**Background**

Contractors and fruit growers need to mow banks too steep for a ride-on machine and too long for a brushcutter. We are a small maker of welded farm machinery and sell through dealers. They want a tracked lawn mower driven by remote control. We expect to build 300 a year.

**Goals**

- Work on 30° banks in any direction, climbing at 3.5 km/h or more.
- Cut at least 700 mm wide, from 30 to 170 mm high, set from the remote control.
- Travel between plots with the knives stopped.
- Stop the knives within 5 s of a stop command.
- Run one hour at full load on a tank.
- Let a dealer change the knives and other wearing parts and tension the tracks with hand tools, without parting the machine's main assemblies.

**Constraints**

- Use the petrol engine our dealers already service: vertical-shaft single, 608 cc, 36 N m, 1 inch shaft, four M10 feet on a 254 mm circle.
- Knife tips no faster than 96.5 m/s, the limit in mower standards.
- Fit a trailer bed of 1,600 x 1,450 mm, and weigh no more than 420 kg.
- Pass under branches at 800 mm, whatever the cutting height.
- Nominal ground pressure of 15 kPa at most.
- Withstand a 2,500 N push from ahead anywhere along the front guard.
- Wet grass, dust and mud every working day.
- Works cost below €5,500. No more than €10,000 for tooling made for this product, and we have two welders.

The designer's answer:

**A 30° bank at 420 kg**

I size everything at the mass limit. 420 kg weighs 4,120 N. On a 30° bank 2,060 N pulls downhill, and rolling resistance at 8 % of the load on the ground adds about 285 N. The tracks must pull 2,345 N.

The ground pressure sets the track. With 834 mm of each track on the ground, a 150 mm belt gives 4,120 / (2 x 0.834 x 0.15) = 16.5 kPa, which is too much. A 180 mm belt gives 13.7 kPa. I take a stock rubber track, 180 wide, 72 pitch, 41 links.

The deck could go ahead of the tracks or between them. The deck is 918 mm across and the tracks are 1,366 mm long, so in line they make about 2.3 m, and the trailer bed has 1.6 m. Between the tracks it fits, with 15 mm a side. The price is that the tracks run over grass outside the 760 mm cut, so passes must overlap.

**Getting engine power to two tracks**

Hydrostatic drives would need servos on two pumps, plus hoses and an oil cooler. Batteries alone would need roughly 3.2 kWh for an hour's climbing. That is more than three sets of four 12 V 20 Ah lead batteries (0.96 kWh and 25 kg a set). So the engine belts a 48 V, 60 A alternator, one such set buffers it, and two gearmotors drive the tracks. Steering is then only a difference in speed. Lead also suits the cost aim better than lithium.

The nine-tooth sprocket has a pitch radius of 9 x 72 / 2π = 103 mm, so the climb asks 2,345 / 2 x 0.103 = 121 N m a side. A 1.5 kW motor gives 4.77 N m at 3,000 rpm, and through 28:1 at 94 % that is 125 N m at 107 rpm, or 4.2 km/h. Peak torque is 250 N m. The motor's 8 N m brake holds 224 N m at the sprocket, where the parked machine asks 106.

At peak torque each track pulls 2.4 kN, 74 mm outboard of the motor's mounting face. That would twist a bare 9.5 mm motor plate, so the box shelf's ear ties it above and a gusset below. In reverse the tight run passes round the front idler, which then takes up to twice the pull, 4.85 kN. Its fork is a 40 mm square tube sliding in a 50 mm one, pushed by an M16 screw. It draws back 40 mm to fit the track and has 29 mm for stretch.

All twelve wheels turn on sealed 6204 bearings, two each, on fixed axles with an M10 bolt in each end. A road roller is a tube with a disc pressed into each end, running either side of the guide teeth. Cast rollers would spend tooling money. These need only plasma-cut rings, tube and a lathe.

**An engine that rises with its deck**

If the engine stayed on the frame, its belt would have to follow a cutter that moves 140 mm or more. I put the engine on the deck, with the cutter on its crankshaft, and lift both: about 98 kg.

One actuator would need a cross shaft where the engine and the alternator cover stand. Four upright actuators would be twice as many to buy and to keep in step. Two actuators, one a side, each push a tie bar that turns two bell cranks, and a link drops from each crank to the deck. Cranks and links alone leave the deck free to swing, so two 20 mm rods in linear ball bearings hold it in place.

A 100 mm stroke gives 176 mm of deck travel, and the knives cut from 22 to 198 mm. The top is the hard end. The links lie at 22° there and push each rod sideways with 960 / tan 22° / 2 = 1.2 kN, against 2.2 kN for its bearing. The coil springs on the rods take a little off that. At the top the deck moves 2.9 mm for each millimetre of stroke, so each actuator needs 480 x 2.9 = 1.4 kN of its 3 kN before friction. The self-locking screws hold the height without power.

The knives reach 380 mm from the shaft. The engine is governed to 2,300 rpm, so their tips run at 0.380 x 241 = 91.6 m/s. Each swinging knife pulls a little over 5 kN, which a hardened 18 mm spigot carries, not the bolt. An electric clutch lets the machine travel with the knives still. Its 12 N m brake stops 0.16 kg m² in 0.16 x 241 / 12 = 3.2 s.

Charging at 54.6 V and 60 A takes about 4.7 kW from the engine at 70 % alternator efficiency. The 8-rib belt should carry 8 x 1.1 x 0.96 x 0.85 = 7.2 kW, against 4.7 x 1.4 = 6.6 kW with a service factor. The 1.1 kW a rib is my assumption until the belt maker confirms it.

**Tube, plate and two welders**

The frame is 50 x 50 x 3 mild steel tube, sawn and welded in a jig. If half the weight hangs on one post, 179 mm inboard of the track's centre, the post bends with 2,060 x 179 / 8,000 = 46 MPa. Brackets, deck and box are laser-cut and bent, so a change costs a file and not a die. Sleeves welded through the rails keep bolts from crushing them.

The bumper is 40 x 40 x 2.5 tube. A 2,500 N push at its swept-back tip acts 413 mm outside the stay and gives 2,500 x 413 / 4,190 = 246 MPa. Mild steel would yield, so the bumper's tubes are S355.

The tank's floor falls at 25° to a middle outlet, so a 30° side slope strands only 7 % of the 6.6 litres.

Motor cables leave the box through glands and run down beside the rear posts. Alternator, clutch and engine leads hang in loops long enough for the lowest deck, and the fuel hose has slack too.

**Putting it together and keeping it running**

The frame is welded, coated and fitted with drives, wheels and tracks. The deck is built up with engine, belt and clutch, and the frame is lowered over it. Guides, cranks and actuators follow, then box, tank and bumper, and the cutter last. For a new belt, the alternator's cover comes off above, and the cutter, the clutch and a six-screw guard come off below. Then the alternator slides 18 mm forward.

**Against the brief**

- 30° banks: drive met straight up at 363 kg if rolling resistance stays at 8 %: 105 of 125 N m a side. At 420 kg it takes 121, and more than 10 % would overload the motors, so it has to be measured and the reducers geared lower if need be. Turning on the bank draws on the 250 N m peak, and the controllers slow descents to 1.7 km/h there to spare the brake resistors; both are to be tested. Tipping starts at about 49° with the deck up, from an estimated centre of mass. Track grip and engine lubrication at 30° are to be tested, the latter once the engine maker has given its tilt limit.
- Speed: met, 4.2 km/h. At rated torque the motors draw 70 A and the alternator gives 60, so a charged battery covers the rest for about an hour.
- Cut: met, 760 mm wide, 22 to 198 mm high. At the lowest setting the skirt is only 9 mm off the ground, so that is for even lawns.
- Travel with still knives: met, by the clutch.
- Knife stop: 3.2 s calculated, to be tested.
- Tip speed: met, 91.6 m/s at 2,300 rpm, 5 % under the limit. Knives that reach 400 mm would run at 96.4 m/s, where 5 rpm more breaks the limit, and no engine governor holds that closely. At 380 mm the limit lies at 96.5 / 0.380 = 254 rad/s, or 2,425 rpm, so we set the governor to 2,400 rpm at most with the engine unloaded, and seal it.
- One hour's fuel: 8.7 kW at about 0.47 l/kWh burns 4.1 l/h, so 6.1 usable litres last 1.5 h. To be tested.
- Trailer: met, 1,395 x 1,308 mm.
- Mass: estimated at 337 to 363 kg. Both pass, and the first machine gets weighed.
- Height: met, 701 mm over the guide rods with the deck raised.
- Ground pressure: met, 13.7 kPa even at 420 kg.
- Front push: the bar holds, with 246 MPa against 355 at its worst place. A push at the tip also twists the stays on their bolted 6.35 mm plates, which bend once a bolt pulls 235 x 336 / 26 = 3.0 kN. The stays' share must be worked out and the plates thickened to suit, then the whole guard is to be tested.
- Service: met by layout: one bolt frees a knife, two free a wheel and one screw tensions a track, though a belt change means removing the clutch.
- Wet, dust and mud: sealed bearings, glands and a lid seal answer part of it. The box's fan and vent are 86 mm holes beside the tracks with only dust filters, and need splash hoods, which aren't in the model yet. To be tested.
- Cost and tooling: not costed. Stock tube, laser-cut plate, lead batteries, one bearing size for all rollers and idlers, and like parts on both sides serve them. The many welds are the risk with two welders. Before release the parts and tooling must be priced and the welding hours counted for 300 machines a year.

Two weak spots remain. At full charging load only 8.7 - 4.7 = 4 kW is left for cutting. Tall grass on a climb will show whether that is enough; if not, the controllers must slow the climb, though not below 3.5 km/h, so that less grass comes in at a time. On a long descent at full speed the two 500 W brake resistors would be asked for 1.6 kW between them, which they can bear only for a short time. If they burn out, the machine can run away, so the controllers slow every descent until neither resistor takes more than its 500 W, on a 30° bank 1,000 / 2,060 = 0.49 m/s, or 1.7 km/h. Each resistor also has a thermal switch, and if either one overheats, both motors' spring brakes close.

design.py (build123d, millimetres) builds the pieces and their assembly, and ends with product, the parts list, where each made piece names the folder of its shop programs. Its other words: bodies: what moves as one, the first standing still; joins: how the copies of a body hold; joints: a tree, each at 0 in the pose drawn; stops: copies that meet at the end of a range; loops: pins that close a linkage; couples: gears, screws, belts and cables; springs: their two ends; cables: drawn only; order: each copy with the way it comes from, and how far; show: about six seconds of the product at work; yearly: how many are made in a year; spec: the ratings, loads, sizes and flows of such a product; drives: what moves each axis; tools: tool points with their payload. Part 1 of 4:

FILE: design.py
"""Tracked remote-controlled slope mower. The bumper is the front (-x); the left side is -y."""

import functools
from math import acos, atan2, cos, degrees, dist, hypot, pi, radians, sin, sqrt, tan

from build123d import *


SIDES = (-1, 1)
GA16, GA14, GA11, PL5, PL6, PL8, PL10, PL19 = 1.52, 1.9, 3.04, 4.76, 6.35, 7.94, 9.53, 19.05  # stock sheet and plate

# Upper frame. Tubes are (width, height, wall, corner radius).
TUBE = 50
FRAME_TUBE = (TUBE, TUBE, 3, 5)
RAIL_Y, RAIL_Z, FRONT_X, REAR_X, CORNER = 382, 412, -482, 445, 107
RAIL_OUT, RAIL_IN, RAIL_TOP, RAIL_UNDER = RAIL_Y + TUBE / 2, RAIL_Y - TUBE / 2, RAIL_Z + TUBE / 2, RAIL_Z - TUBE / 2
RAIL_START, FRONT_HALF, CORNER_MITRE = FRONT_X + CORNER, RAIL_Y - CORNER, 22.5
RAIL_LENGTH, CORNER_LENGTH = REAR_X - TUBE / 2 - RAIL_START, CORNER * sqrt(2)
SPARE_HOLES_X = (-346, -294)
POST_X, POST_LEAN, POST_TOP, POST_TOP_Y, NOTCH_R = -284, 16, 425, 385, 4.5
BEAM_Z, BEAM_X = 157, REAR_X + TUBE  # lower cross beam and outriggers
KNEE_Y, KNEE_MITRE = POST_TOP_Y + (POST_TOP - BEAM_Z) * tan(radians(POST_LEAN)), (90 - POST_LEAN) / 2
POST_LENGTH = (POST_TOP - BEAM_Z) / cos(radians(POST_LEAN))
REAR_POST_LENGTH = RAIL_TOP - GA11 - BEAM_Z + TUBE / 2
SHELF_Z, SHELF_REAR, SHELF_HALF, SHELF_LIP, GUSSET_Y = 283, 687, 428, 17, 405
EAR_X, EAR_FLARE, MOTOR_GUSSET_Z, MOTOR_GUSSET_WIDTH = (545, 635), 25, 143, 90  # the shelf's ears and two gussets brace the motor plates

# Bumper
BUMPER_TUBE = (40, 40, 2.5, 4)
BUMPER_X, BUMPER_HALF, BUMPER_TURN, ELBOW_LENGTH, BUMPER_END_LENGTH = -636, 495, 22, 52, 54
STAY_Y, STAY_BOLT = 187, 46
STAY_PLATE_X = FRONT_X - TUBE / 2 - PL6
STAY_LENGTH = STAY_PLATE_X - BUMPER_X - BUMPER_TUBE[0] / 2

# Rubber track 180 x 72 x 41
TRACK_Y, TRACK_WIDTH, TRACK_PITCH, TRACK_LINKS = 564, 180, 72, 41
CARCASS, CORD, LUG_HEIGHT, GUIDE_HEIGHT, GUIDE_GAP, GUIDE_WIDTH = 20, 17, 15, 28, 24, 70
ARCH_X, ARCH_R, ARCH_TOP, FIRST_LUG_X = -10, 3800, 338, 66
LUG_GROOVES = [(x + u, v) for x in (-13.5, -17.5, -21.5) for u, v in ((1, 0), (0, -1), (-1, 0))]  # in each lug's outer end
LUG_TOP = [(-6, 20), (6, 20), (6, 32), (18, 32), (18, 43), (2, 44), (-11, 60), (-11, 79), *[(x, 79 + y) for x, y in LUG_GROOVES], (-24, 79), (-24, 58), (-6, 34)]
LUG_FOOT = [(-12, 13), (12, 13), (12, 27), (29, 27), (29, 48), (6, 50), (-4, 63), (-3, 89), *[(x, 89 + y) for x, y in LUG_GROOVES], (-32, 89), (-32, 55), (-12, 31)]

# Running gear
ROLLER_D, ROLLER_PITCH, ROLLER_MID, DISC_WIDTH = 130, 278, 73, 12
SINK = 0.5  # how far the loaded wheels press into the rubber
ROLLER_Z = LUG_HEIGHT + CARCASS + ROLLER_D / 2 - SINK
ROLLER_OFFSETS = [(k - 1.5) * ROLLER_PITCH for k in range(4)]
CHANNEL_GAP, CHANNEL_TOP, CHANNEL_TOP_HALF, LOBE_R, SCALLOP_R, SCALLOP_RISE = 120, 182, 418, 38, 260, 22
CHANNEL_IN = TRACK_Y - CHANNEL_GAP / 2 - PL5
IDLER_X, IDLER_Z, IDLER_D, IDLER_WIDTH, IDLER_HOLE_D, IDLER_HOLE_R = -518, 231, 152, 23, 22, 53
CARRIER_X, CARRIER_Z, CARRIER_D = 76, 261, 153  # its rim runs between the guide horns, as the idler does
CARRIER_DRUM_D, MUD_SLOT = 88, (40, 32)  # the drum passes 4 under the horns' tips, and mud drops through the channel
FORK_GAP, FORK_LENGTH, FORK_TRAVEL, IDLER_WASHER = 60, 122, 40, 3
BEARING_BORE, BEARING_D, BEARING_WIDTH = 20, 47, 14  # 6204-2RS
COLLAR_WIDTH, HUB_D, HUB_SEAT, HUB_BORE, AXLE_D, AXLE_THREAD, AXLE_PILOT = 4, 65, 60, 41, 25, 20, 25
ROLLER_SPIGOT, PRESS_FIT = 57, 0.09
WALL_PLAY, COLLAR_FIT = 0.2, 0.03  # a wheel goes between its walls with this play a side, and its bolts draw them in
SLEEVE_TUBE, SLIDE_TUBE = (TUBE, TUBE, 4.5, 6), (40, 40, 3, 4.5)
SLEEVE_X, SLEEVE_LENGTH, BLOCK_LENGTH, SLEEVE_Z = -335, 194, 16, CHANNEL_TOP + TUBE / 2
BLOCK_X, SLIDE_X = SLEEVE_X + SLEEVE_LENGTH, IDLER_X + FORK_LENGTH
SCREW_TIP_X, TENSION_SCREW = BLOCK_X - FORK_TRAVEL, 100
SLIDE_LENGTH = SCREW_TIP_X - PL6 - SLIDE_X

# Track drive
SPROCKET_X, SPROCKET_Z, SPROCKET_TEETH, SPROCKET_TIP_R, SPROCKET_GULLET = 616, 212, 9, 108, 28
SPROCKET_ROOT_R = SPROCKET_TEETH * TRACK_PITCH / (2 * pi) - CORD
SPROCKET_BORE, SPROCKET_BOLTS = 50, 5
SPROCKET_BOLT_R, DRIVE_FLANGE_D = 44, 108  # drawn in, so that flange and bolt heads pass 4 inside the guide horns
SHAFT_D, SHAFT_KEY, DRIVE_FLANGE, DRIVE_HUB_IN, DRIVE_HUB_OUT = 30, (8, 7, 50), 14, 44, 22  # key to DIN 6885
REDUCER_D, REDUCER_LENGTH, REDUCER_PILOT, REDUCER_BOLT_R, MOTOR_LENGTH, RATIO = 120, 150, 80, 55, 215, 28
MOTOR_FACE_Y, DRIVE_SEAT_Y = CHANNEL_IN - PL10, TRACK_Y - PL19 / 2

# Lift
PIVOT_X, CRANK_SPAN, CRANK_UP, CRANK_DOWN, LINK_LENGTH, HANGER_OFFSET = -212, 466, (-14, 90), (98, -82), 158, -28
PIVOTS_X = (PIVOT_X, PIVOT_X + CRANK_SPAN)
LINK_DROP = sqrt(LINK_LENGTH**2 - (CRANK_DOWN[0] - HANGER_OFFSET) ** 2)
KNUCKLE_Z, TIE_Z = RAIL_Z + CRANK_DOWN[1], RAIL_Z + CRANK_UP[1]
HANGER_Z = KNUCKLE_Z - LINK_DROP
BUSH_D, BUSH_FLANGE, M10_WASHER = 16, 4, 2
EYE_D, LINER_LENGTH, LINER_FLANGE, LINER_FLANGE_D = 18, 9, 1, 24  # flanged plain bearing 16 x 18 x 9
END_PLAY = 0.4  # at each end of a liner, for the errors of the welded frame
BUSH_LENGTH, STAND_OFF = LINER_LENGTH + 2 * END_PLAY, LINER_FLANGE + END_PLAY
CRANK_Y = RAIL_OUT + STAND_OFF + PL8 / 2
LINK_Y = CRANK_Y - STAND_OFF - PL8
HANGER_Y = LINK_Y - STAND_OFF - PL8
TIE_TUBE, TIE_Y, TIE_END, TIE_PIN_LENGTH, SPLIT_PIN_AT, TIE_SPARE_X = (20, 30, 2, 3), 397, 14, 38, 33.2, 60
ROD_PIN_X, REAR_PIN_X, ACTUATOR_Z, ACTUATOR_OUT, ACTUATOR_IN = 22, 373, 563, 27, 73
DECK_RANGE, CRANK_RANGE, LINK_RANGE, TILT_RANGE = [-106, 70], [-17.9, 50], [-92.5, 33], [-4.5, 1]  # between the actuators' limit switches
JOGGLE_Z = (455, 522)
ROD_Y, ROD_D, ROD_TOP, GUIDE_Z, GUIDE_BOLT_X, GUIDE_BOLT_RISE = 308, 20, 606, 350, 35, 11
SLIDER_D, SLIDER_LENGTH = 32, 45  # linear ball bearing 20 x 32 x 45 to ISO 10285
GUIDE_D, GUIDE_LENGTH, GUIDE_FLANGE, GUIDE_FLANGE_D, GUIDE_MOUTH, GUIDE_SCREW_R = 40, 49, 8, 68, 24, 28
SPRING_D, SPRING_WIRE, SPRING_COILS, SPRING_FREE = 32, 3, 24, 330
SPRING_FOOT = GUIDE_Z + GUIDE_FLANGE + GA11
SPRING_LENGTH = ROD_TOP - SPRING_FOOT
FOOT_BOLT_X, FOOT_WIDTH = 85, 56
SOCKET_D, SOCKET_DEPTH, SOCKET_FLOOR, SOCKET_CLEAR = 32, 31, 6, 46  # the rod's seat under its foot plate

# Deck and cutter
DECK_X, DECK_Z, DECK_R, SKIRT_HEIGHT = -12, 200, 459, 82
DECK_UNDER, ROD_FOOT_Z = DECK_Z - GA11, DECK_Z + PL10
ROD_END_Z = ROD_FOOT_Z - SOCKET_DEPTH
HATCH_D, HATCH_TAIL, HATCH_R = 190, 228, (76, 58)  # the hatch lays both pulleys and the whole belt open from below
GUARD_R, GUARD_SCREWS = (150, 100), [(-128, 0), (0, -128), (0, 128), (HATCH_TAIL, -82), (HATCH_TAIL, 82), (HATCH_TAIL + 82, 0)]
MOUTH_HALF, MOUTH_HEIGHT = 30, 8  # at the grass openings the steel still ends 5 below the knives
FLAP_HALF, FLAP_THICK, FLAP_HEM, FLAP_BOLT_DROP, FLAP_BOLTS = 33, 4, 2, 22, (-28, -14, 0, 14, 28)
BRIDGE_Z, BRIDGE_HALF, BRIDGE_FRONT, BRIDGE_REAR = 240, 150, -160, 360  # from the crankshaft
ENGINE_FEET = [(x * 90, y * 90) for x in SIDES for y in SIDES]  # 254 bolt circle
CRANKSHAFT_D, CRANKSHAFT_END, CRANK_KEY = 25.4, 80, (6.35, 6.35, 60)  # 1 inch shaft with a 7/16-20 end thread
PULLEY_D, SMALL_PULLEY_D, PULLEY_WIDTH, BELT_Z = 140, 71, 30, 215  # effective diameters
RIBS, RIB_PITCH, VEE_ANGLE, VEE_TOP, VEE_ROOT = 8, 3.56, 40, 3.2, 0.6  # PK grooves to ISO 9982
BELT_BACK, RIB_DEPTH = 2.6, 2.4  # outside and inside the effective diameter
GENERATOR_X, GENERATOR_BOLT_R, GENERATOR_SLOTS = 232, 55, [(x * 55, y * 92) for x in SIDES for y in SIDES]  # for an 8PK800 belt
BELT_SLACK, BELT_TAKE_UP = 18, 10  # the generator slides that far forward to free the belt, and that far back as it wears
JACK_LIP_X, JACK_LUG_X, JACK_HEIGHT, JACK_Z = 100, 345, 32, 19  # an M8 screw draws it back to 700 N
CLUTCH_D, CLUTCH_PILOT, CLUTCH_LUG, CLUTCH_LEAD_AT = 156, 40, (12, 88), (120, 14)
CUTTER_Z, CUTTER_FLANGE, CUTTER_BOLT_R, KNIFE_PIN_R, CUT_WIDTH, KNIFE_WIDTH, KNIFE_BEVEL = 143, 18, 37, 260, 760, 60, 30
KNIFE_BUSH_D, KNIFE_BUSH_LENGTH, KNIFE_FLANGE_D, KNIFE_EYE, KNIFE_EDGE, KNIFE_WASHER = 26, 5.6, 40, 26.5, 90, (13, 30, 6)
KNIFE_SPIGOT_D, KNIFE_SPIGOT_LENGTH, KNIFE_LEAD_IN, KNIFE_BORE, KNIFE_HEAD_D = 18, 9, 19.2, 12.5, 26.9  # the seat takes an ISO 10642 M12 head
COVER_FRONT, COVER_REAR, COVER_Z, COVER_SCREWS_X, COVER_SCREW_Z = 160, 348, 400, (185, 323), 214
COVER_HALF, CLIP_BORE, CLIP_BAND, CLIP_REACH = BRIDGE_HALF + GA14, 13, 1.6, 17  # cable clips
TOP_SCREWS = [(180, s * 116) for s in SIDES]

# Tank
TANK_X, TANK_TOP, TANK_DEPTH, TANK_HALF = 356, 574, 62, 293
TANK_END_HEIGHT, TANK_SLOPE, SUMP_HALF = 124, 25, 20  # 6.6 litres; the floor falls to the middle, so that a 30 degree bank strands only 7 % of them
FILLER_Y, NECK_HEIGHT, NECK_THREAD = -258, 32, 12
TANK_FOOT_Y, TANK_BOLT_X, BOSS_LENGTH, TAP_BARB_DROP = 170, 449, 12, 18  # outlet and feet
TANK_HEIGHT = TANK_END_HEIGHT + (TANK_HALF - SUMP_HALF) * tan(radians(TANK_SLOPE))
TANK_MID, TANK_BOTTOM = TANK_X + TANK_DEPTH / 2, TANK_TOP - TANK_HEIGHT - GA16

# Electrics box
BOX_X, BOX_REAR, BOX_HALF, BOX_TOP, LID_KNEE_X, LID_EAVE_Z = 478, 680, 390, 514, 557, 433
END_TOP, END_KNEE_X, END_EAVE_Z = 523, 571, 443
FLOOR_Z = SHELF_Z + GA14
LID_SLOPE = degrees(atan2(BOX_TOP - LID_EAVE_Z, BOX_REAR - LID_KNEE_X))
LID_FRONT_SCREWS, LID_REAR_SCREWS = [(y, 500) for y in (-340, 340)], [(y, 414) for y in (-340, 0, 340)]
CONTROLS_DOWN, STOP_Y, BUTTONS_Y, AERIAL_Y = 73, 30, (102, 174, 246), 322
FAN_AT, VENT_AT, FAN_SCREW, SOCKET_AT, SOCKET_SCREW = (539, 385), (620, 370), 41.25, (531, 481), 20
GLANDS_Y, GLAND_Z, GLAND_THREAD, GLAND_NUT = (-362, -322, 303, 262, 337, 371, 96), 474, 8, 5
LEDGE_WIDTH, FOAM, FOAM_GAP = 8, 3, 2  # the lid's seal
BATTERY, BATTERY_X, BATTERY_PAD = (77, 181, 167), 518.5, (24, 80, 6)
STUD_OFFSET = 7.5  # from a row's end to its stud; the foam pad between them takes cases up to 2 longer
BATTERIES_Y = [8.5 + (k - 1.5) * BATTERY[1] for k in range(4)]
BAR_X, BAR_BOLTS_Y = 541, (BATTERIES_Y[0] - BATTERY[1] / 2 - STUD_OFFSET, BATTERIES_Y[-1] + BATTERY[1] / 2 + STUD_OFFSET)
STARTER_BATTERY, STARTER_AT, STARTER_BAR_X = (87, 150, 105), (634.5, 282), 607.5
STARTER_BOLTS_Y = [STARTER_AT[1] + s * (STARTER_BATTERY[1] / 2 + STUD_OFFSET) for s in SIDES]
TRACTION_POST, STARTER_POST, BATTERY_TOP, STARTER_TOP = -6, 14, FLOOR_Z + BATTERY[2], FLOOR_Z + STARTER_BATTERY[2]
PLATE_X, PLATE_Y, PLATE_SCREWS = 620, (-382, 188), [(x, y) for x in (600, 660) for y in (-371, 177)]
PLATE_TOP = FLOOR_Z + PL6
CONTROLLERS_Y, CONTROLLER_SCREWS = (-286, -134), [(x * 32, y * 66) for x in SIDES for y in SIDES]
CONTROLLER_PLUGS = {"resistor": -16, "motor": 0, "signal": 16}
BOARD_Y, BOARD_SIZE, BOARD_THICK, SPACER = 22, (100, 150), 1.6, 10
BOARD_SCREWS = [(x * 45, y * 70) for x in SIDES for y in (-1, 0, 1)]
BOARD_SOCKETS = {"supply": (32.5, 68.5), "left lift": (-42, 55), "right lift": (-42, 28), "clutch": (-42, -11), "engine": (-42, -26), "contactor": (-42, -41),
                 "left drive": (-27, -68), "right drive": (-43, -55), "fan": (43, 30), "stop": (43, 13), "receiver": (43, -14), "buttons": (43, -56)}
CONTACTOR_AT, FUSE_AT, GENERATOR_FUSE_AT, SMALL_SCREW_Y = (592, 135), (628, 135), (659, 135), 28
RESISTOR, RESISTOR_Y, RESISTOR_Z, RESISTOR_SCREW, RESISTOR_FOOT, RESISTOR_LEAD = (335, 60, 30), 205, 152, 159, 3, 35  # outside the box, on the cross beam
CONVERTER_AT, RECEIVER_AT, FUSE_BOX_AT, WALL_SCREW_Y = (-134, 378), (22, 378), (112, 396), 22
FLOOR_SCREWS = [*PLATE_SCREWS, *[(BAR_X, y) for y in BAR_BOLTS_Y], *[(STARTER_BAR_X, y) for y in STARTER_BOLTS_Y]]
TRANSMITTER_AT, TRANSMITTER_TURN = (255, -38), -8

BEND_R = {GA16: 2, GA14: 2, FOAM: 3.9, GA11: 3.2, PL5: 5, PL6: 8}


# Sketches

def polar(r, angle, centre=(0, 0)):
    return centre[0] + r * cos(radians(angle)), centre[1] + r * sin(radians(angle))


def ring_of(r, count, start=0):
    return [polar(r, start + k * 360 / count) for k in range(count)]


def wrapped(circles):
    """The line that a string takes anticlockwise round circles (x, y, r); r < 0 is a hollow, r = 0 a corner."""
    pairs = list(zip(circles, circles[1:] + circles[:1]))
    normals = [degrees(atan2(b[1] - a[1], b[0] - a[0]) - acos((a[2] - b[2]) / dist(a[:2], b[:2]))) for a, b in pairs]
    edges = []
    for k, (a, b) in enumerate(pairs):
        came, goes = normals[k - 1], normals[k]
        turn = (goes - came) % 360 - 360 * (a[2] < 0)
        if a[2]:
            edges.append(Edge.make_three_point_arc(*[polar(a[2], came + turn * f, a) for f in (0, 0.5, 1)]))
        edges.append(Edge.make_line(polar(a[2], goes, a), polar(b[2], goes, b)))
    return Wire(edges)


def hull(*circles):
    return Face(wrapped(list(circles)))


def outline(*corners):
    """A polygon; a corner (x, y, r) is rounded."""
    corners = list(corners)
    if sum(a[0] * b[1] - a[1] * b[0] for a, b in zip(corners, corners[1:] + corners[:1])) < 0:
        corners.reverse()
    circles = []
    for before, here, after in zip(corners[-1:] + corners, corners, corners[1:] + corners[:1]):
        r, p = here[2] if len(here) > 2 else 0, Vector(here[:2])
        u, v = (Vector(before[:2]) - p).normalized(), (Vector(after[:2]) - p).normalized()
        centre = p + (u + v) * (r / abs(u.cross(v).Z)) if r else p
        circles.append((centre.X, centre.Y, r if v.cross(u).Z > 0 else -r))
    return hull(*circles)


def panel(x0, x1, y0, y1, r=0):
    return outline((x0, y0, r), (x1, y0, r), (x1, y1, r), (x0, y1, r))


def folded(t, *points):
    """The section of a bent sheet: the metal lies to the left of the line through the points."""
    p, r = [Vector(q) for q in points], BEND_R[t]
    left = [Vector(-(b - a).Y, (b - a).X).normalized() for a, b in zip(p, p[1:])]
    near, far = [], []
    for q, m, n in zip(p, left[:1] + left, left + left[-1:]):
        turn, across = m.cross(n).Z, q + (m + n) * (t / (1 + m.dot(n)))
        near.append((q.X, q.Y, 0 if abs(turn) < 1e-9 else r + t * (turn > 0)))
        far.append((across.X, across.Y, 0 if abs(turn) < 1e-9 else r + t * (turn < 0)))
    return outline(*near, *far[::-1])


def profile(*corners):
    """Half the section of a round piece, from corners (diameter, z); a third number chamfers the corner."""
    p, points = [Vector(c[0] / 2, c[1]) for c in corners], []
    for k, c in enumerate(corners):
        points += [p[k] + (q - p[k]).normalized() * c[2] for q in (p[k - 1], p[(k + 1) % len(p)])] if len(c) > 2 else [p[k]]
    return Plane.XZ * outline(*[(q.X, q.Y) for q in points])


def discs(d, centres):
    return [Face(Wire.make_circle(d / 2, Plane((x, y, 0)))) for x, y in centres]


def slot(x0, x1, y, width):
    return hull((x0, y, width / 2), (x1, y, width / 2))


def hexagon(across_flats):
    return outline(*ring_of(across_flats / sqrt(3), 6))


def pierce(faces, plane=Plane.XY, reach=1000):
    """Cuts these faces, laid on the plane, right through the piece in hand."""
    extrude([plane * face for face in faces], reach, both=True, mode=Mode.SUBTRACT)


def raised(faces, z0, z1, plane=Plane.XY, mode=Mode.ADD):
    """Extrudes these faces from z0 to z1 above the plane."""
    extrude([plane.offset(z0) * face for face in (faces if isinstance(faces, list) else [faces])], z1 - z0, dir=plane.z_dir, mode=mode)


def tube_stock(section, length, start=0, end=0):
    """Square tube along X, mitred at its ends."""
    w, h, wall, r = section
    with BuildPart() as tube:
        with BuildSketch(Plane.YZ.offset(-w)):
            RectangleRounded(w, h, r)
            RectangleRounded(w - 2 * wall, h - 2 * wall, r - wall, mode=Mode.SUBTRACT)
        extrude(amount=length + 2 * w)
        split(bisect_by=Plane((0, 0, 0), z_dir=(1, -tan(radians(start)), 0)), keep=Keep.TOP)
        split(bisect_by=Plane((length, 0, 0), z_dir=(1, -tan(radians(end)), 0)), keep=Keep.BOTTOM)
    return tube.part


def flat_piece(shape, t, holes=()):
    """A plate about its middle plane."""
    with BuildPart() as plate:
        extrude(shape, t / 2, both=True)
        if holes:
            pierce(holes)
    return plate.part


# Frame

PIVOT_SLEEVE, BOLT_SLEEVE = (16, 10.2), (14, 9)  # outside and bore; welded through the rails, so that bolts can't crush them
GUIDE_HOLES = {s: [(x * GUIDE_BOLT_X - RAIL_START, -s * GUIDE_BOLT_RISE) for x in SIDES] for s in SIDES}
SPARE_GUIDE_HOLES = {s: GUIDE_HOLES[-s] for s in SIDES}
PIVOT_HOLES = [(x - RAIL_START, 0) for x in PIVOTS_X]
SPARE_HOLES = [(x - RAIL_START, 0) for x in SPARE_HOLES_X]
BUMPER_BOLTS_Y = [s * STAY_Y + k * STAY_BOLT for s in SIDES for k in SIDES]
FRONT_RAIL_HOLES = [(FRONT_HALF + y, 0) for y in BUMPER_BOLTS_Y]
REAR_RAIL_HOLES = [(RAIL_IN + s * TANK_FOOT_Y, REAR_X - TANK_BOLT_X) for s in SIDES]
NOTCH_AT = polar(RAIL_UNDER - BEAM_Z, -POST_LEAN, polar(KNEE_Y - RAIL_OUT, 90 - POST_LEAN))
SHELF_X = REAR_X + TUBE / 2
RESISTOR_SCREWS = [(s * RESISTOR_SCREW, 0) for s in SIDES]
BEAM_HOLES = [(MOTOR_FACE_Y + s * RESISTOR_Y + y, RESISTOR_Z - BEAM_Z) for s in SIDES for y, _ in RESISTOR_SCREWS]


def side_rail(s):
    """The right rail is turned over."""
    with BuildPart() as rail:
        add(tube_stock(FRAME_TUBE, RAIL_LENGTH, CORNER_MITRE))
        pierce(discs(PIVOT_SLEEVE[0], PIVOT_HOLES) + discs(BOLT_SLEEVE[0], GUIDE_HOLES[s]) + discs(9, SPARE_GUIDE_HOLES[s]), Plane.XZ)
        pierce(discs(9, SPARE_HOLES))
    return rail.part


def make_left_rail():
    return side_rail(-1)


def make_right_rail():
    return side_rail(1)


def rail_sleeve(outside, bore):
    with BuildPart() as sleeve:
        revolve(profile((bore, 0), (outside - 0.1, 0, 0.5), (outside - 0.1, TUBE, 0.5), (bore, TUBE)))  # TIG welded and dressed flush
    return sleeve.part


def make_pivot_sleeve():
    return rail_sleeve(*PIVOT_SLEEVE)


def make_bolt_sleeve():
    return rail_sleeve(*BOLT_SLEEVE)


def make_corner_rail():
    return tube_stock(FRAME_TUBE, CORNER_LENGTH, CORNER_MITRE, -CORNER_MITRE)


def make_front_rail():
    with BuildPart() as rail:
        add(tube_stock(FRAME_TUBE, 2 * FRONT_HALF, CORNER_MITRE, -CORNER_MITRE))
        pierce(discs(BOLT_SLEEVE[0], FRONT_RAIL_HOLES), Plane.XZ)
    return rail.part


def make_rear_rail():
    with BuildPart() as rail:
        add(tube_stock(FRAME_TUBE, 2 * RAIL_IN))
        pierce(discs(BOLT_SLEEVE[0], REAR_RAIL_HOLES))
    return rail.part


def make_front_post():
    with BuildPart() as post:
        add(tube_stock(FRAME_TUBE, POST_LENGTH, -KNEE_MITRE, POST_LEAN))
        pierce([Location(NOTCH_AT, -POST_LEAN) * panel(0, 80, 0, 80, NOTCH_R)])  # saddle for the side rail
    return post.part


def make_outrigger():
    return tube_stock(FRAME_TUBE, CHANNEL_IN - KNEE_Y, KNEE_MITRE)


def make_rear_post():
    return tube_stock(FRAME_TUBE, REAR_POST_LENGTH)


def make_post_cap():
    return flat_piece(panel(-TUBE / 2, TUBE / 2, -TUBE / 2, TUBE / 2, FRAME_TUBE[3]), GA11)


def make_cross_beam():
    with BuildPart() as beam:
        add(tube_stock(FRAME_TUBE, 2 * MOTOR_FACE_Y))
        raised(discs(5, BEAM_HOLES), 0, TUBE, Plane.XZ, Mode.SUBTRACT)  # M5
    return beam.part


def make_roller_channel():
    half, top, flat = CHANNEL_GAP / 2 + PL5, CHANNEL_TOP - ROLLER_Z, CHANNEL_TOP - ROLLER_Z - PL5 - BEND_R[PL5]
    lobes = [(x, 0, LOBE_R) for x in ROLLER_OFFSETS]
    scallops = [(x + ROLLER_PITCH / 2, SCALLOP_RISE - LOBE_R - SCALLOP_R, -SCALLOP_R) for x in ROLLER_OFFSETS[:-1]]
    ends = [(CHANNEL_TOP_HALF, flat, 0), (CHANNEL_TOP_HALF, top + 1, 0), (-CHANNEL_TOP_HALF, top + 1, 0), (-CHANNEL_TOP_HALF, flat, 0)]
    with BuildPart() as channel:
        extrude(Plane.YZ * folded(PL5, (half, -LOBE_R - 1), (half, top), (-half, top), (-half, -LOBE_R - 1)), 2 * ROLLER_PITCH, both=True)
        extrude(Plane.XZ * hull(*[c for pair in zip(lobes, scallops) for c in pair], lobes[-1], *ends), 2 * half, both=True, mode=Mode.INTERSECT)
        pierce(discs(10.5, [(x, 0) for x in ROLLER_OFFSETS]), Plane.XZ)
        pierce([Pos(CARRIER_X - ROLLER_MID, 0) * slot(-MUD_SLOT[0] / 2, MUD_SLOT[0] / 2, 0, MUD_SLOT[1])])
    return channel.part


def make_carrier_lug():
    foot = CHANNEL_TOP - CARRIER_Z
    return flat_piece(hull((-52, foot, 0), (52, foot, 0), (0, 0, 18)), PL6, discs(10.5, [(0, 0)]))


def make_motor_plate():
    x, z = REAR_X - 20 - SPROCKET_X, BEAM_Z - SPROCKET_Z
    holes = discs(REDUCER_PILOT + 0.3, [(0, 0)]) + discs(11, ring_of(REDUCER_BOLT_R, 4, 45))
    return flat_piece(hull((x, z - 29, 6), (0, -72, 8), (0, 0, 74), (-76, 66, 8), (x, z + 22, 6)), PL10, holes)


def make_motor_gusset():
    """About the corner between cross beam and motor plate."""
    length = SPROCKET_X - BEAM_X - TUBE / 2
    return flat_piece(outline((0, 0), (length, 0), (length, 8), (8, MOTOR_GUSSET_WIDTH), (0, MOTOR_GUSSET_WIDTH)), PL6)


def make_tension_sleeve():
    return tube_stock(SLEEVE_TUBE, SLEEVE_LENGTH)


def make_tension_block():
    with BuildPart() as block:
        raised(panel(-TUBE / 2, TUBE / 2, -TUBE / 2, TUBE / 2), 0, BLOCK_LENGTH, Plane.YZ)
        pierce(discs(16, [(0, 0)]), Plane.YZ)  # M16
    return block.part


def make_shelf():
    length, (front, rear) = SHELF_REAR - SHELF_X, (x - SHELF_X for x in EAR_X)
    ears = [outline((front - EAR_FLARE, s * SHELF_HALF), (rear + EAR_FLARE, s * SHELF_HALF), (rear, s * MOTOR_FACE_Y), (front, s * MOTOR_FACE_Y)) for s in SIDES]
    with BuildPart() as shelf:
        extrude(Plane.XZ * folded(GA11, (length, SHELF_LIP), (length, 0), (0, 0), (0, -SHELF_LIP)), SHELF_HALF, both=True)
        raised(ears, -GA11, 0)
        pierce(discs(8.7, [(x - SHELF_X, y) for x, y in FLOOR_SCREWS]))  # M6 clinch nuts
    return shelf.part


def make_shelf_rib():
    top, tip = SHELF_Z - GA11 - BEAM_Z, BOX_REAR - BEAM_X
    return flat_piece(outline((-16, TUBE / 2), (TUBE / 2, TUBE / 2), (TUBE / 2, -18), (tip, top - 16), (tip, top), (-16, top)), PL5)


def make_shelf_gusset():
    top = SHELF_Z - GA11 - BEAM_Z
    return flat_piece(outline((-16, TUBE / 2), (TUBE / 2, TUBE / 2), (66, top - 10), (66, top), (-16, top)), PL5)


def actuator_bracket(s):
    """About the actuator's rear pin; the foot is joggled out to the face of the rail."""
    low, high = (z - ACTUATOR_Z for z in JOGGLE_Z)
    foot, rail, top = s * (RAIL_OUT + PL6 / 2 - TIE_Y), RAIL_UNDER - ACTUATOR_Z, RAIL_TOP - ACTUATOR_Z
    with BuildPart() as bracket:
        extrude(Plane.YZ * folded(PL6, (foot + PL6 / 2, rail - 5), (foot + PL6 / 2, low), (PL6 / 2, high), (PL6 / 2, 20)), 60, both=True)
        extrude(Plane.XZ * hull((4, rail + 5, 5), (39, rail + 5, 5), (39, top, 5), (0, 0, 15), (-19, top, 5)), 30, both=True, mode=Mode.INTERSECT)
        pierce(discs(10.3, [(0, 0)]), Plane.XZ)
    return bracket.part


def make_left_bracket():
    return actuator_bracket(-1)


def make_right_bracket():
    return actuator_bracket(1)


# Bumper

def make_bumper_bar():
    return tube_stock(BUMPER_TUBE, 2 * BUMPER_HALF, BUMPER_TURN / 2, -BUMPER_TURN / 2)


def make_bumper_elbow():
    return tube_stock(BUMPER_TUBE, ELBOW_LENGTH, BUMPER_TURN / 2, -BUMPER_TURN / 2)


def make_bumper_end():
    return tube_stock(BUMPER_TUBE, BUMPER_END_LENGTH, BUMPER_TURN / 2)


def make_bumper_cap():
    w, h, _, r = BUMPER_TUBE
    return flat_piece(panel(-w / 2, w / 2, -h / 2, h / 2, r), GA14)


def make_bumper_stay():
    return tube_stock(BUMPER_TUBE, STAY_LENGTH)


def make_stay_plate():
    return flat_piece(panel(-STAY_BOLT - 16, STAY_BOLT + 16, -TUBE / 2, TUBE / 2, 4), PL6, discs(9, [(s * STAY_BOLT, 0) for s in SIDES]))


# Wheels

AXLE_SEAT, COLLAR_LENGTH = BEARING_BORE + 0.01, COLLAR_WIDTH - WALL_PLAY


def hub_half(gap):
    return gap / 2 - COLLAR_WIDTH


def bearing_bore(gap, seat=BEARING_D - 0.02):
    """Two bearing seats with a shoulder behind each, from the top of a hub to its bottom."""
    end, floor = hub_half(gap), hub_half(gap) - BEARING_WIDTH
    return [(seat, end, 0.5), (seat, floor), (HUB_BORE, floor), (HUB_BORE, -floor), (seat, -floor), (seat, -end, 0.5)]


def make_roller_hub():
    end = hub_half(CHANNEL_GAP) - DISC_WIDTH
    with BuildPart() as hub:
        revolve(profile((ROLLER_SPIGOT, -end, 0.5), (HUB_D, -end, 0.5), (HUB_D, end, 0.5), (ROLLER_SPIGOT, end, 0.5)))
    return hub.part


def make_idler_hub():
    end, seat = hub_half(FORK_GAP), HUB_SEAT + PRESS_FIT
    with BuildPart() as hub:
        revolve(profile((HUB_D, -end, 1), (HUB_D, -IDLER_WIDTH / 2), (seat, -IDLER_WIDTH / 2), (seat, end, 1), *bearing_bore(FORK_GAP)))
    return hub.part


def make_roller_disc():
    """Its bearing keeps it from walking out of the hub."""
    spigot, seat, floor = ROLLER_SPIGOT + PRESS_FIT, BEARING_D - 0.02, DISC_WIDTH - BEARING_WIDTH
    with BuildPart() as disc:
        revolve(profile((HUB_BORE, -DISC_WIDTH, 0.5), (spigot, -DISC_WIDTH, 1), (spigot, 0), (ROLLER_D, 0, 1.5), (ROLLER_D, DISC_WIDTH, 1.5), (seat, DISC_WIDTH, 0.5), (seat, floor), (HUB_BORE, floor)))
    return disc.part


IDLER_HOLES = ring_of(IDLER_HOLE_R, 6, 30)


def make_idler_disc():
    half = IDLER_WIDTH / 2
    with BuildPart() as disc:
        revolve(profile((HUB_SEAT, -half, 1), (IDLER_D, -half, 1), (IDLER_D, half, 1), (HUB_SEAT, half, 1)))
        pierce(discs(IDLER_HOLE_D, IDLER_HOLES))
    return disc.part


def make_carrier_roller():
    """Shut in between its two bearings."""
    end, rim = hub_half(FORK_GAP), IDLER_WIDTH / 2
    with BuildPart() as roller:
        revolve(profile((CARRIER_DRUM_D, -end, 2), (CARRIER_DRUM_D, -rim), (CARRIER_D, -rim, 0.5), (CARRIER_D, rim, 0.5), (CARRIER_DRUM_D, rim), (CARRIER_DRUM_D, end, 2), *bearing_bore(FORK_GAP, BEARING_D - 0.08)))
    return roller.part


def axle(gap):
    """A little shorter than its wheel, so that the bolts clamp collars and inner rings; M10 in each end."""
    end, shoulder = gap / 2 - WALL_PLAY - 0.1, hub_half(gap) - BEARING_WIDTH
    half = [(AXLE_D, shoulder), (AXLE_SEAT, shoulder), (AXLE_SEAT, end, 0.8), (10, end), (10, end - AXLE_THREAD), (8.5, end - AXLE_THREAD), (8.5, end - AXLE_PILOT), (0, end - AXLE_PILOT - 1.5)]
    with BuildPart() as shaft:
        revolve(profile(*half, *[(d, -z, *rest) for d, z, *rest in half[::-1]]))
    return shaft.part


def make_roller_axle():
    return axle(CHANNEL_GAP)


def make_short_axle():
    return axle(FORK_GAP)


def make_collar():
    """Pressed on, so that it stays with its wheel; the chamfer leads the wheel in between its walls."""
    bore = AXLE_SEAT - COLLAR_FIT
    with BuildPart() as collar:
        revolve(profile((bore, 0), (27, 0), (27, COLLAR_LENGTH, 1), (bore, COLLAR_LENGTH, 0.3)))
    return collar.part


def make_fork_cheek():
    return flat_piece(hull((FORK_LENGTH - 3, SLEEVE_Z - IDLER_Z - 28, 3), (FORK_LENGTH - 3, SLEEVE_Z - IDLER_Z + 40, 3), (0, 0, 26)), PL6, discs(10.5, [(0, 0)]))


def make_fork_web():
    return flat_piece(panel(-FORK_GAP / 2, FORK_GAP / 2, -27, 39), PL8)


def make_fork_slide():
    return tube_stock(SLIDE_TUBE, SLIDE_LENGTH)


def make_slide_cap():
    return flat_piece(panel(-18, 18, -18, 18, 3), PL6)


def sprocket_outline(extra=0):
    tips = [(*p, 5 + extra) for p in ring_of(SPROCKET_TIP_R - 5, SPROCKET_TEETH)]
    gullets = [(*p, extra - SPROCKET_GULLET) for p in ring_of(SPROCKET_ROOT_R + SPROCKET_GULLET, SPROCKET_TEETH, 180 / SPROCKET_TEETH)]
    return hull(*[c for pair in zip(tips, gullets) for c in pair])


SPROCKET_HOLES = ring_of(SPROCKET_BOLT_R, SPROCKET_BOLTS, 45)
SHAFT_KEYWAY, CRANK_KEYWAY = SHAFT_D / 2 + 3.3, CRANKSHAFT_D / 2 + 3


def make_sprocket():
    return flat_piece(sprocket_outline(), PL19, discs(SPROCKET_BORE, [(0, 0)]) + discs(11, SPROCKET_HOLES))


def make_sprocket_hub():
    spigot, flange, bore = SPROCKET_BORE - 0.06, DRIVE_FLANGE_D, SHAFT_D
    with BuildPart() as hub:
        revolve(profile((bore, -DRIVE_HUB_IN, 1), (52, -DRIVE_HUB_IN, 1), (52, -DRIVE_FLANGE), (flange, -DRIVE_FLANGE, 1), (flange, 0, 1), (spigot, 0), (spigot, DRIVE_HUB_OUT, 1), (bore, DRIVE_HUB_OUT, 0.5)))
        pierce(discs(10, SPROCKET_HOLES) + [panel(0, SHAFT_KEYWAY, -SHAFT_KEY[0] / 2, SHAFT_KEY[0] / 2)])  # M10 and keyway
    return hub.part


def track_line(out=0):
    """The track's running face, or a line that far outside it."""
    wheels = [(ROLLER_MID + ROLLER_OFFSETS[0], ROLLER_Z, ROLLER_D / 2 - SINK), (ROLLER_MID + ROLLER_OFFSETS[-1], ROLLER_Z, ROLLER_D / 2 - SINK),
              (SPROCKET_X, SPROCKET_Z, SPROCKET_ROOT_R), (ARCH_X, ARCH_TOP - ARCH_R, ARCH_R), (IDLER_X, IDLER_Z, IDLER_D / 2 - SINK)]
    return wrapped([(x, z, r + out) for x, z, r in wheels])


@functools.cache
def track_stations():
    """A plane on the running face at each half pitch, lugs first: X along the track, Z outward."""
    cord = track_line(CORD)
    first = cord.param_at_point(cord.closest_points(Vertex(FIRST_LUG_X, ARCH_TOP, 0))[0])
    planes = []
    for k in range(2 * TRACK_LINKS):
        u = (first + k / (2 * TRACK_LINKS)) % 1
        along = cord % u
        outward = Vector(along.Y, -along.X)
        planes.append(Plane(cord @ u - outward * CORD, x_dir=-along, z_dir=outward))
    return planes


def sprocket_phase():
    """The angle of a sprocket tooth that stands in one of the track's holes."""
    hole = max(track_stations()[1::2], key=lambda plane: plane.origin.X).origin
    return degrees(atan2(hole.Y - SPROCKET_Z, hole.X - SPROCKET_X))


def frustum(foot, z0, top, z1):
    return Solid.make_loft([Wire.make_polygon([(x, y, z) for x, y in points]) for points, z in ((foot, z0), (top, z1))], ruled=True)


def oblong(x, y0, y1):
    return [(-x, y0), (x, y0), (x, y1), (-x, y1)]


def make_track():
    half, line, stations = TRACK_WIDTH / 2, track_line(), track_stations()
    start = Plane(line @ 0, x_dir=(0, 0, 1), z_dir=line % 0)
    section = outline((-62, 0), (62, 0), (half, 9), (half, CARCASS), (12, CARCASS), (11, CARCASS - 1), (-11, CARCASS - 1), (-12, CARCASS), (-half, CARCASS), (-half, 9))
    lugs = [frustum([(x, s * y) for x, y in LUG_FOOT], CARCASS - 6, [(x, s * y) for x, y in LUG_TOP], CARCASS + LUG_HEIGHT) for s in SIDES]
    guides = [frustum(oblong(15, s * GUIDE_GAP / 2, s * GUIDE_WIDTH / 2), 3, oblong(8, s * 14, s * 25), -GUIDE_HEIGHT) for s in SIDES]
    hole = frustum(oblong(25, -10.5, 10.5), -6, oblong(13, -10.5, 10.5), CARCASS + 2)
    saddle = frustum(oblong(10, -18, 18), CARCASS - 4, oblong(7, -18, 18), CARCASS + 4)  # over the core, from lug to lug
    ribs = [Pos(x, s * 78, 5.6) * Rot(s * 18, 0, 0) * Box(2, 20, 2.6, mode=Mode.PRIVATE) for s in SIDES for x in (-6, 0, 6)]  # on the inner edges
    with BuildPart() as track:
        sweep(start * section, line)
        add([plane * hole for plane in stations[1::2]], mode=Mode.SUBTRACT)
        add([plane * tooth for plane in stations[::2] for tooth in [*lugs, saddle, *guides, *ribs]])
        raised(panel(-1000, 1000, -20, 0), -half, half, mode=Mode.SUBTRACT)  # the lugs flatten on the ground
    return track.part


# Travel gearmotor, about the reducer's mounting face, its shaft along +Z

HUB_SEAT_Z = DRIVE_SEAT_Y - MOTOR_FACE_Y
SHAFT_SHOULDER, SHAFT_END = HUB_SEAT_Z - DRIVE_HUB_IN, HUB_SEAT_Z + DRIVE_HUB_OUT
REDUCER_HOLES = ring_of(REDUCER_BOLT_R, 4, 45)
PHASE_PLUG, HALL_PLUG, PLUG_REACH = -REDUCER_LENGTH - 39, -REDUCER_LENGTH - 65, 98


def make_reducer_case():
    half = REDUCER_D / 2
    with BuildPart() as case:
        revolve(profile((36.2, 5), (REDUCER_PILOT, 5, 1), (REDUCER_PILOT, 0), (126, 0, 1), (126, -24, 1), (REDUCER_D, -24), (REDUCER_D, -REDUCER_LENGTH), (22.2, -REDUCER_LENGTH), (22.2, -101), (90.2, -101), (90.2, -49), (36.2, -49)))
        raised(panel(-half, half, -half, half, 10), -REDUCER_LENGTH, 20 - REDUCER_LENGTH)
        raised(discs(22.2, [(0, 0)]), -REDUCER_LENGTH, -100, mode=Mode.SUBTRACT)
        raised(discs(10, REDUCER_HOLES), -22, 0, mode=Mode.SUBTRACT)
    return case.part


def make_reducer_shaft():
    with BuildPart() as shaft:
        revolve(profile((0, -70), (22.2, -70), (22.2, -100), (90, -100), (90, -50), (36, -50), (36, SHAFT_SHOULDER), (SHAFT_D - 0.02, SHAFT_SHOULDER), (SHAFT_D - 0.02, SHAFT_END - 2, 0.5), (20, SHAFT_END - 2), (20, SHAFT_END + 30, 1), (0, SHAFT_END + 30)))
        raised(Rot(0, 0, 90) * slot(SHAFT_SHOULDER + 6 + 4, SHAFT_SHOULDER + 6 + SHAFT_KEY[2] - 4, 0, SHAFT_KEY[0] - 0.02), SHAFT_D / 2 - 4, SHAFT_D, Plane.YZ, Mode.SUBTRACT)
    return shaft.part


def make_motor_case():
    front, rear, half = -REDUCER_LENGTH, -REDUCER_LENGTH - MOTOR_LENGTH, REDUCER_D / 2
    with BuildPart() as case:
        raised(panel(-half, half, -half, half, 10), front - 12, front)
        revolve(profile((0, front), (104, front), (104, rear + 55), (116, rear + 55), (116, rear + 45), (108, rear + 45), (108, rear, 6), (0, rear)))  # stator and brake cover
        raised([Rot(0, 0, k * 15) * panel(50, 59, -2, 2) for k in range(24)], rear + 55, front - 12)  # cooling ribs
        raised(panel(-78, -50, -22, 22, 4), front - 75, front - 25)  # terminal box
        raised(discs(24, [(0, PHASE_PLUG)]) + discs(14, [(0, HALL_PLUG)]), -PLUG_REACH, -78, Plane.YZ)  # keyed plugs for the phases, and for Hall lines and brake
        revolve(profile((0, front), (22.2, front), (22.2, front - 24), (61, front - 24), (61, rear + 69), (22.2, rear + 69), (22.2, rear + 37), (85, rear + 37), (85, rear + 27), (0, rear + 27)), mode=Mode.SUBTRACT)
    return case.part


def make_motor_rotor():
    front, rear = -REDUCER_LENGTH, -REDUCER_LENGTH - MOTOR_LENGTH
    with BuildPart() as rotor:
        revolve(profile((0, -71), (22, -71), (22, front - 25), (60, front - 25), (60, rear + 70), (22, rear + 70), (22, rear + 36), (84, rear + 36), (84, rear + 28), (0, rear + 28)))  # sun shaft, magnets, brake disc
    return rotor.part


def parallel_key(w, h, length):
    """Lies along Z from 0, its seat on x = 0."""
    with BuildPart() as key:
        raised(Rot(0, 0, 90) * slot(w / 2, length - w / 2, 0, w), 0, h, Plane.YZ)
    return key.part


# Lift

TIE_LENGTH, TIE_HOLES = CRANK_SPAN + 2 * TIE_END, [(TIE_END, 0), (TIE_END + CRANK_SPAN, 0)]
TIE_SPARE_HOLES = [(TIE_SPARE_X, 0)]
GUIDE_SCREWS, SLIDER_FOOT = ring_of(GUIDE_SCREW_R, 4, 45), GUIDE_FLANGE - SLIDER_LENGTH - 0.1
ROD_LENGTH, ROD_THREAD, ROD_TAP, ROD_PILOT = ROD_TOP - ROD_END_Z, 25, 23, 29
FOOT_BOLTS = [(x * FOOT_BOLT_X, 0) for x in SIDES]


def make_bell_crank():
    shape = hull((0, 0, 27), (*CRANK_DOWN, 17), (149, 78, -138), (*CRANK_UP, 15))
    return flat_piece(shape, PL8, discs(EYE_D, [(0, 0)]) + discs(10.5, [CRANK_DOWN]) + discs(10, [CRANK_UP]))


def make_link():
    return flat_piece(slot(0, LINK_LENGTH, 0, 32), PL8, discs(EYE_D, [(0, 0), (LINK_LENGTH, 0)]))


def make_pivot_bush():
    with BuildPart() as bush:
        revolve(profile((10.2, -BUSH_FLANGE), (30, -BUSH_FLANGE), (30, 0), (BUSH_D - 0.03, 0), (BUSH_D - 0.03, BUSH_LENGTH, 0.4), (10.2, BUSH_LENGTH)))
    return bush.part


def make_pivot_liner():
    bore, outside, end = BUSH_D + 0.04, EYE_D + 0.04, LINER_LENGTH - LINER_FLANGE
    with BuildPart() as liner:
        revolve(profile((bore, -LINER_FLANGE), (LINER_FLANGE_D, -LINER_FLANGE), (LINER_FLANGE_D, 0), (outside, 0), (outside, end, 0.4), (bore, end)))
    return liner.part

def make_tie_bar():
    with BuildPart() as bar:
        add(tube_stock(TIE_TUBE, TIE_LENGTH))
        pierce(discs(10.2, TIE_HOLES) + discs(8, TIE_SPARE_HOLES), Plane.XZ)
    return bar.part


def make_tie_lug():
    foot = TIE_Z - ACTUATOR_Z
    return flat_piece(hull((-23, foot, 0), (23, foot, 0), (0, 0, 15)), PL5, discs(10.3, [(0, 0)]))


def make_tie_pin():
    with BuildPart() as pin:
        revolve(profile((0, -3), (15, -3), (15, 0), (10.04, 0), (10.04, PL8), (9.95, PL8 + 0.5), (9.95, TIE_PIN_LENGTH, 1), (0, TIE_PIN_LENGTH)))
        pierce(discs(2.5, [(0, SPLIT_PIN_AT)]), Plane.YZ)
    return pin.part


def make_split_pin():
    with BuildPart() as pin:
        with BuildLine(Plane.XZ):
            FilletPolyline((-12.6, 17.5), (-0.6, 5.5), (-0.6, -5.5), (-2.2, -7.5), (-2.2, -10.5), (2.2, -10.5), (2.2, -7.5), (0.6, -5.5), (0.6, 5.5), (12.6, 17.5), radius=1.2)
        with BuildSketch(Plane((-12.6, 0, 17.5), z_dir=(1, 0, -1))):
            Circle(0.55)
        sweep()
    return pin.part


def make_guide_bracket():
    face, top = RAIL_IN - ROD_Y, RAIL_TOP - GUIDE_Z
    with BuildPart() as bracket:
        extrude(Plane.YZ * folded(PL6, (-38, -PL6), (face, -PL6), (face, top)), 54, both=True)
        pierce(discs(GUIDE_D + 2, [(0, 0)]) + discs(6, GUIDE_SCREWS))  # M6
        pierce(discs(9, [(x * GUIDE_BOLT_X, RAIL_Z + GUIDE_BOLT_RISE - GUIDE_Z) for x in SIDES]), Plane.XZ)
    return bracket.part


def make_guide_bush():
    """Holds the rod's linear bearing between its lip and the cover; the wide screw holes let it be set to the rod."""
    seat, floor, tail = SLIDER_D + 0.02, SLIDER_FOOT, GUIDE_FLANGE - GUIDE_LENGTH
    with BuildPart() as bush:
        revolve(profile((GUIDE_MOUTH, tail, 0.5), (GUIDE_D, tail, 0.5), (GUIDE_D, 0), (GUIDE_FLANGE_D, 0, 0.5), (GUIDE_FLANGE_D, GUIDE_FLANGE, 0.5), (seat, GUIDE_FLANGE, 0.5), (seat, floor), (GUIDE_MOUTH, floor)))
        pierce(discs(7.5, GUIDE_SCREWS))
    return bush.part


def make_bush_cover():
    """The spring stands on it."""
    return flat_piece(discs(GUIDE_FLANGE_D, [(0, 0)])[0], GA11, discs(GUIDE_MOUTH, [(0, 0)]) + discs(6.6, GUIDE_SCREWS))


def make_guide_rod():
    top = ROD_LENGTH + ROD_THREAD
    with BuildPart() as rod:  # M12 in its foot; M16 on top, with a relief at the shoulder
        revolve(profile((0, ROD_PILOT + 2), (10.2, ROD_PILOT), (10.2, ROD_TAP), (12, ROD_TAP), (12, 0), (ROD_D, 0, 0.5), (ROD_D, ROD_LENGTH), (13, ROD_LENGTH), (13, ROD_LENGTH + 3), (16, ROD_LENGTH + 3), (16, top, 1.5), (0, top)))
    return rod.part


def make_rod_foot():
    return flat_piece(panel(-FOOT_BOLT_X - 20, FOOT_BOLT_X + 20, -FOOT_WIDTH / 2, FOOT_WIDTH / 2, 8), PL10, discs(SOCKET_D + 0.2, [(0, 0)]) + discs(9, FOOT_BOLTS))


def make_rod_socket():
    with BuildPart() as socket:
        revolve(profile((13, -SOCKET_FLOOR), (SOCKET_D, -SOCKET_FLOOR, 0.5), (SOCKET_D, SOCKET_DEPTH, 1), (ROD_D + 0.08, SOCKET_DEPTH, 0.5), (ROD_D + 0.08, 0), (13, 0)))
    return socket.part


def make_deck_doubler():
    return flat_piece(panel(-FOOT_BOLT_X - 35, FOOT_BOLT_X + 35, -55, 55, 20), PL5, discs(SOCKET_CLEAR, [(0, 0)]) + discs(9, FOOT_BOLTS))


def make_spring():
    with BuildPart() as spring:
        revolve(profile((SPRING_D - 2 * SPRING_WIRE, 0), (SPRING_D, 0), (SPRING_D, SPRING_LENGTH), (SPRING_D - 2 * SPRING_WIRE, SPRING_LENGTH)))
    return spring.part


def make_spring_seat():
    return flat_piece(discs(SPRING_D + 2, [(0, 0)])[0], GA11, discs(16.3, [(0, 0)]))


# Actuator, about its rear pin; the rod points to -X and the motor to +Y

ROD_REACH, ACTUATOR_ROD_D, WORM_AT, SPIGOT_D, SPIGOT_LENGTH = REAR_PIN_X - ROD_PIN_X, 23, (-60, 13), 32, 20
COVER_PITS, LIFT_PLUG_X, LIFT_PLUG_Y = [(-82, 16), (-36, 22), (-36, -20)], -115, 34


def make_actuator_housing():
    with BuildPart() as housing:
        raised(panel(-24, 28, -31, 35, 4), -92, -27, Plane.YZ)
        raised(panel(-22, 24, -23, 24, 11), -130, -92, Plane.YZ)
        raised(discs(56, [WORM_AT]), -44, -28, Plane.XZ)  # the motor's collar
        raised(discs(66, [WORM_AT]), -48, -44, Plane.XZ)
        raised(discs(64, [WORM_AT]), -140, -48, Plane.XZ)
        raised(discs(58, [WORM_AT]), -146, -140, Plane.XZ)
        raised(discs(26, [WORM_AT]), -150, -146, Plane.XZ)
        raised(discs(6, [(WORM_AT[0] + s * 22, WORM_AT[1]) for s in SIDES]), -148, -146, Plane.XZ)
        raised(discs(7, COVER_PITS), 22, 24, Plane.XZ, Mode.SUBTRACT)
        raised(discs(5, COVER_PITS), 22, 23.5, Plane.XZ)  # screw heads
        raised(discs(5, [(-122, 12)]), -25.5, 23.5, Plane.XZ)
        raised(discs(12, [(LIFT_PLUG_X, 0)]), -LIFT_PLUG_Y, -20, Plane.XZ)  # keyed plug
        raised(discs(ACTUATOR_ROD_D + 0.2, [(0, 0)]), -130, -80, Plane.YZ, Mode.SUBTRACT)
        raised(discs(SPIGOT_D, [(0, 0)]), -130, -130 + SPIGOT_LENGTH, Plane.YZ, Mode.SUBTRACT)  # threads for tube and clevis
        raised(discs(SPIGOT_D, [(0, 0)]), -27 - SPIGOT_LENGTH, -27, Plane.YZ, Mode.SUBTRACT)
    return housing.part


def make_actuator_tube():
    with BuildPart() as tube:
        raised(outline((-20, -21, 18), (21, -21, 5), (21, 22, 5), (-20, 22, 18)), -242, -130, Plane.YZ)
        raised(outline((-21, -22, 19), (22, -22, 6), (22, 23, 6), (-21, 23, 19)), -246, -242, Plane.YZ)  # end cap with the rod's wiper
        raised(discs(SPIGOT_D, [(0, 0)]), -130, -130 + SPIGOT_LENGTH, Plane.YZ)
        pierce(discs(ACTUATOR_ROD_D + 0.1, [(0, 0)]), Plane.YZ)
    return tube.part


def make_actuator_clevis():
    with BuildPart() as clevis:
        raised(panel(-22, 26, -28, 32, 8), -27, -21, Plane.YZ)
        raised(discs(7, [(y, z) for y in (-16, 20) for z in (-22, 26)]), -21, -18, Plane.YZ)  # screw heads
        raised(discs(SPIGOT_D, [(0, 0)]), -27 - SPIGOT_LENGTH, -27, Plane.YZ)
        extrude(Plane.XZ * hull((-21, -14, 0), (4, 0, 14), (-21, 14, 0)), 12, both=True)
        raised(panel(-20, 30, -20, 20), -3.5, 3.5, Plane.XZ, Mode.SUBTRACT)
        pierce(discs(10.1, [(0, 0)]), Plane.XZ, 13)
    return clevis.part


def make_actuator_rod():
    with BuildPart() as rod:
        raised(discs(ACTUATOR_ROD_D, [(0, 0)]), -ROD_REACH - 17, -156, Plane.YZ)
        raised([panel(y, y + 5, -15, 15) for y in (-14.6, 9.6)], -ROD_REACH - 17, 24 - ROD_REACH, Plane.YZ, Mode.SUBTRACT)
        pierce(discs(10.1, [(-ROD_REACH, 0)]), Plane.XZ)
    return rod.part


# Deck, about the crankshaft

SKIRT_R, SKIRT_SEAM, FLAP_TOP, STRIP_WIDTH = DECK_R - 2, 0.03, 14, 24
SKIRT_START = 90 + SKIRT_SEAM
FOOT_HOLES = [(x - DECK_X, s * (ROD_Y + y)) for s in SIDES for x, y in FOOT_BOLTS]
GENERATOR_SCREWS = [(GENERATOR_X + x, y) for x, y in GENERATOR_SLOTS]
GENERATOR_HOLES, CUTTER_HOLES = ring_of(GENERATOR_BOLT_R, 4, 45), ring_of(CUTTER_BOLT_R, 4, 45)
PULLEY_Z = BELT_Z - PULLEY_WIDTH / 2
RIBS_Z, VEE_SLOPE = [(k - (RIBS - 1) / 2) * RIB_PITCH for k in range(RIBS)], tan(radians(VEE_ANGLE / 2))
VEE_DEPTH = (VEE_TOP - VEE_ROOT) / 2 / VEE_SLOPE
CLUTCH_HEIGHT = PULLEY_Z - CUTTER_Z
KNIFE_PINS = [(s * KNIFE_PIN_R, 0) for s in SIDES]
KNIFE_TIP = round(sqrt((CUT_WIDTH / 2) ** 2 - (KNIFE_WIDTH / 2) ** 2)) - KNIFE_PIN_R


def radial(angle, z=0):
    return Plane((0, 0, z), x_dir=(0, 0, 1), z_dir=(*polar(1, angle), 0))


def curved_strip(r, t, top, bottom, half):
    """A rolled strip about +X, with the flap's bolt holes."""
    with BuildPart() as strip:
        revolve(Rot(0, 0, -half) * (Plane.XZ * panel(r, r + t, bottom, top)), revolution_arc=2 * half)
        for angle in FLAP_BOLTS:
            raised(discs(6.6, [(0, 0)]), r - 5, r + 10, radial(angle), Mode.SUBTRACT)
    return strip.part


def make_deck_top():
    hatch = discs(HATCH_D, [(0, 0)]) + [hull((0, 0, HATCH_R[0]), (HATCH_TAIL, 0, HATCH_R[1]))]
    holes = hatch + discs(30, ENGINE_FEET) + discs(SOCKET_CLEAR, [(-DECK_X, s * ROD_Y) for s in SIDES]) + discs(9, FOOT_HOLES)
    return flat_piece(discs(2 * DECK_R, [(0, 0)])[0], GA11, holes + discs(8.7, GUARD_SCREWS))  # M6 clinch nuts


def make_belt_guard():
    """Its notch keeps the clutch's field from turning."""
    half, reach = CLUTCH_LUG[0] / 2 + 0.5, CLUTCH_LUG[1] + 1
    opening = discs(CLUTCH_D + 2, [(0, 0)]) + [panel(-half, half, 0, reach, 1)]
    return flat_piece(hull((0, 0, GUARD_R[0]), (HATCH_TAIL, 0, GUARD_R[1])), GA14, opening + discs(7, GUARD_SCREWS))


def make_skirt():
    with BuildPart() as skirt:
        revolve(Rot(0, 0, SKIRT_START) * (Plane.XZ * panel(SKIRT_R - GA11, SKIRT_R, -SKIRT_HEIGHT, 0)), revolution_arc=360 - 2 * SKIRT_SEAM)
        for middle in (0, 180):
            raised(outline((0, 0), polar(2 * DECK_R, middle - MOUTH_HALF), polar(2 * DECK_R, middle + MOUTH_HALF)), -SKIRT_HEIGHT, MOUTH_HEIGHT - SKIRT_HEIGHT, mode=Mode.SUBTRACT)
            for angle in FLAP_BOLTS:
                raised(discs(6.6, [(0, 0)]), SKIRT_R - 10, SKIRT_R + 5, radial(middle + angle, -FLAP_BOLT_DROP), Mode.SUBTRACT)
    return skirt.part


def make_flap():
    return curved_strip(SKIRT_R, FLAP_THICK, FLAP_TOP, FLAP_BOLT_DROP - SKIRT_HEIGHT - FLAP_HEM, FLAP_HALF)


def make_flap_strip():
    return curved_strip(SKIRT_R + FLAP_THICK, GA14, STRIP_WIDTH / 2, -STRIP_WIDTH / 2, FLAP_HALF)


def make_hanger():
    """About the middle of its two pins, on the deck's top."""
    half, pin = CRANK_SPAN / 2, HANGER_Z - DECK_Z
    shape = hull((15 - half, 0, 0), (half - 15, 0, 0), (half, pin, 16), (half - 75, 62, -40), (75 - half, 62, -40), (-half, pin, 16))
    return flat_piece(shape, PL8, discs(10.5, [(s * half, pin) for s in SIDES]))
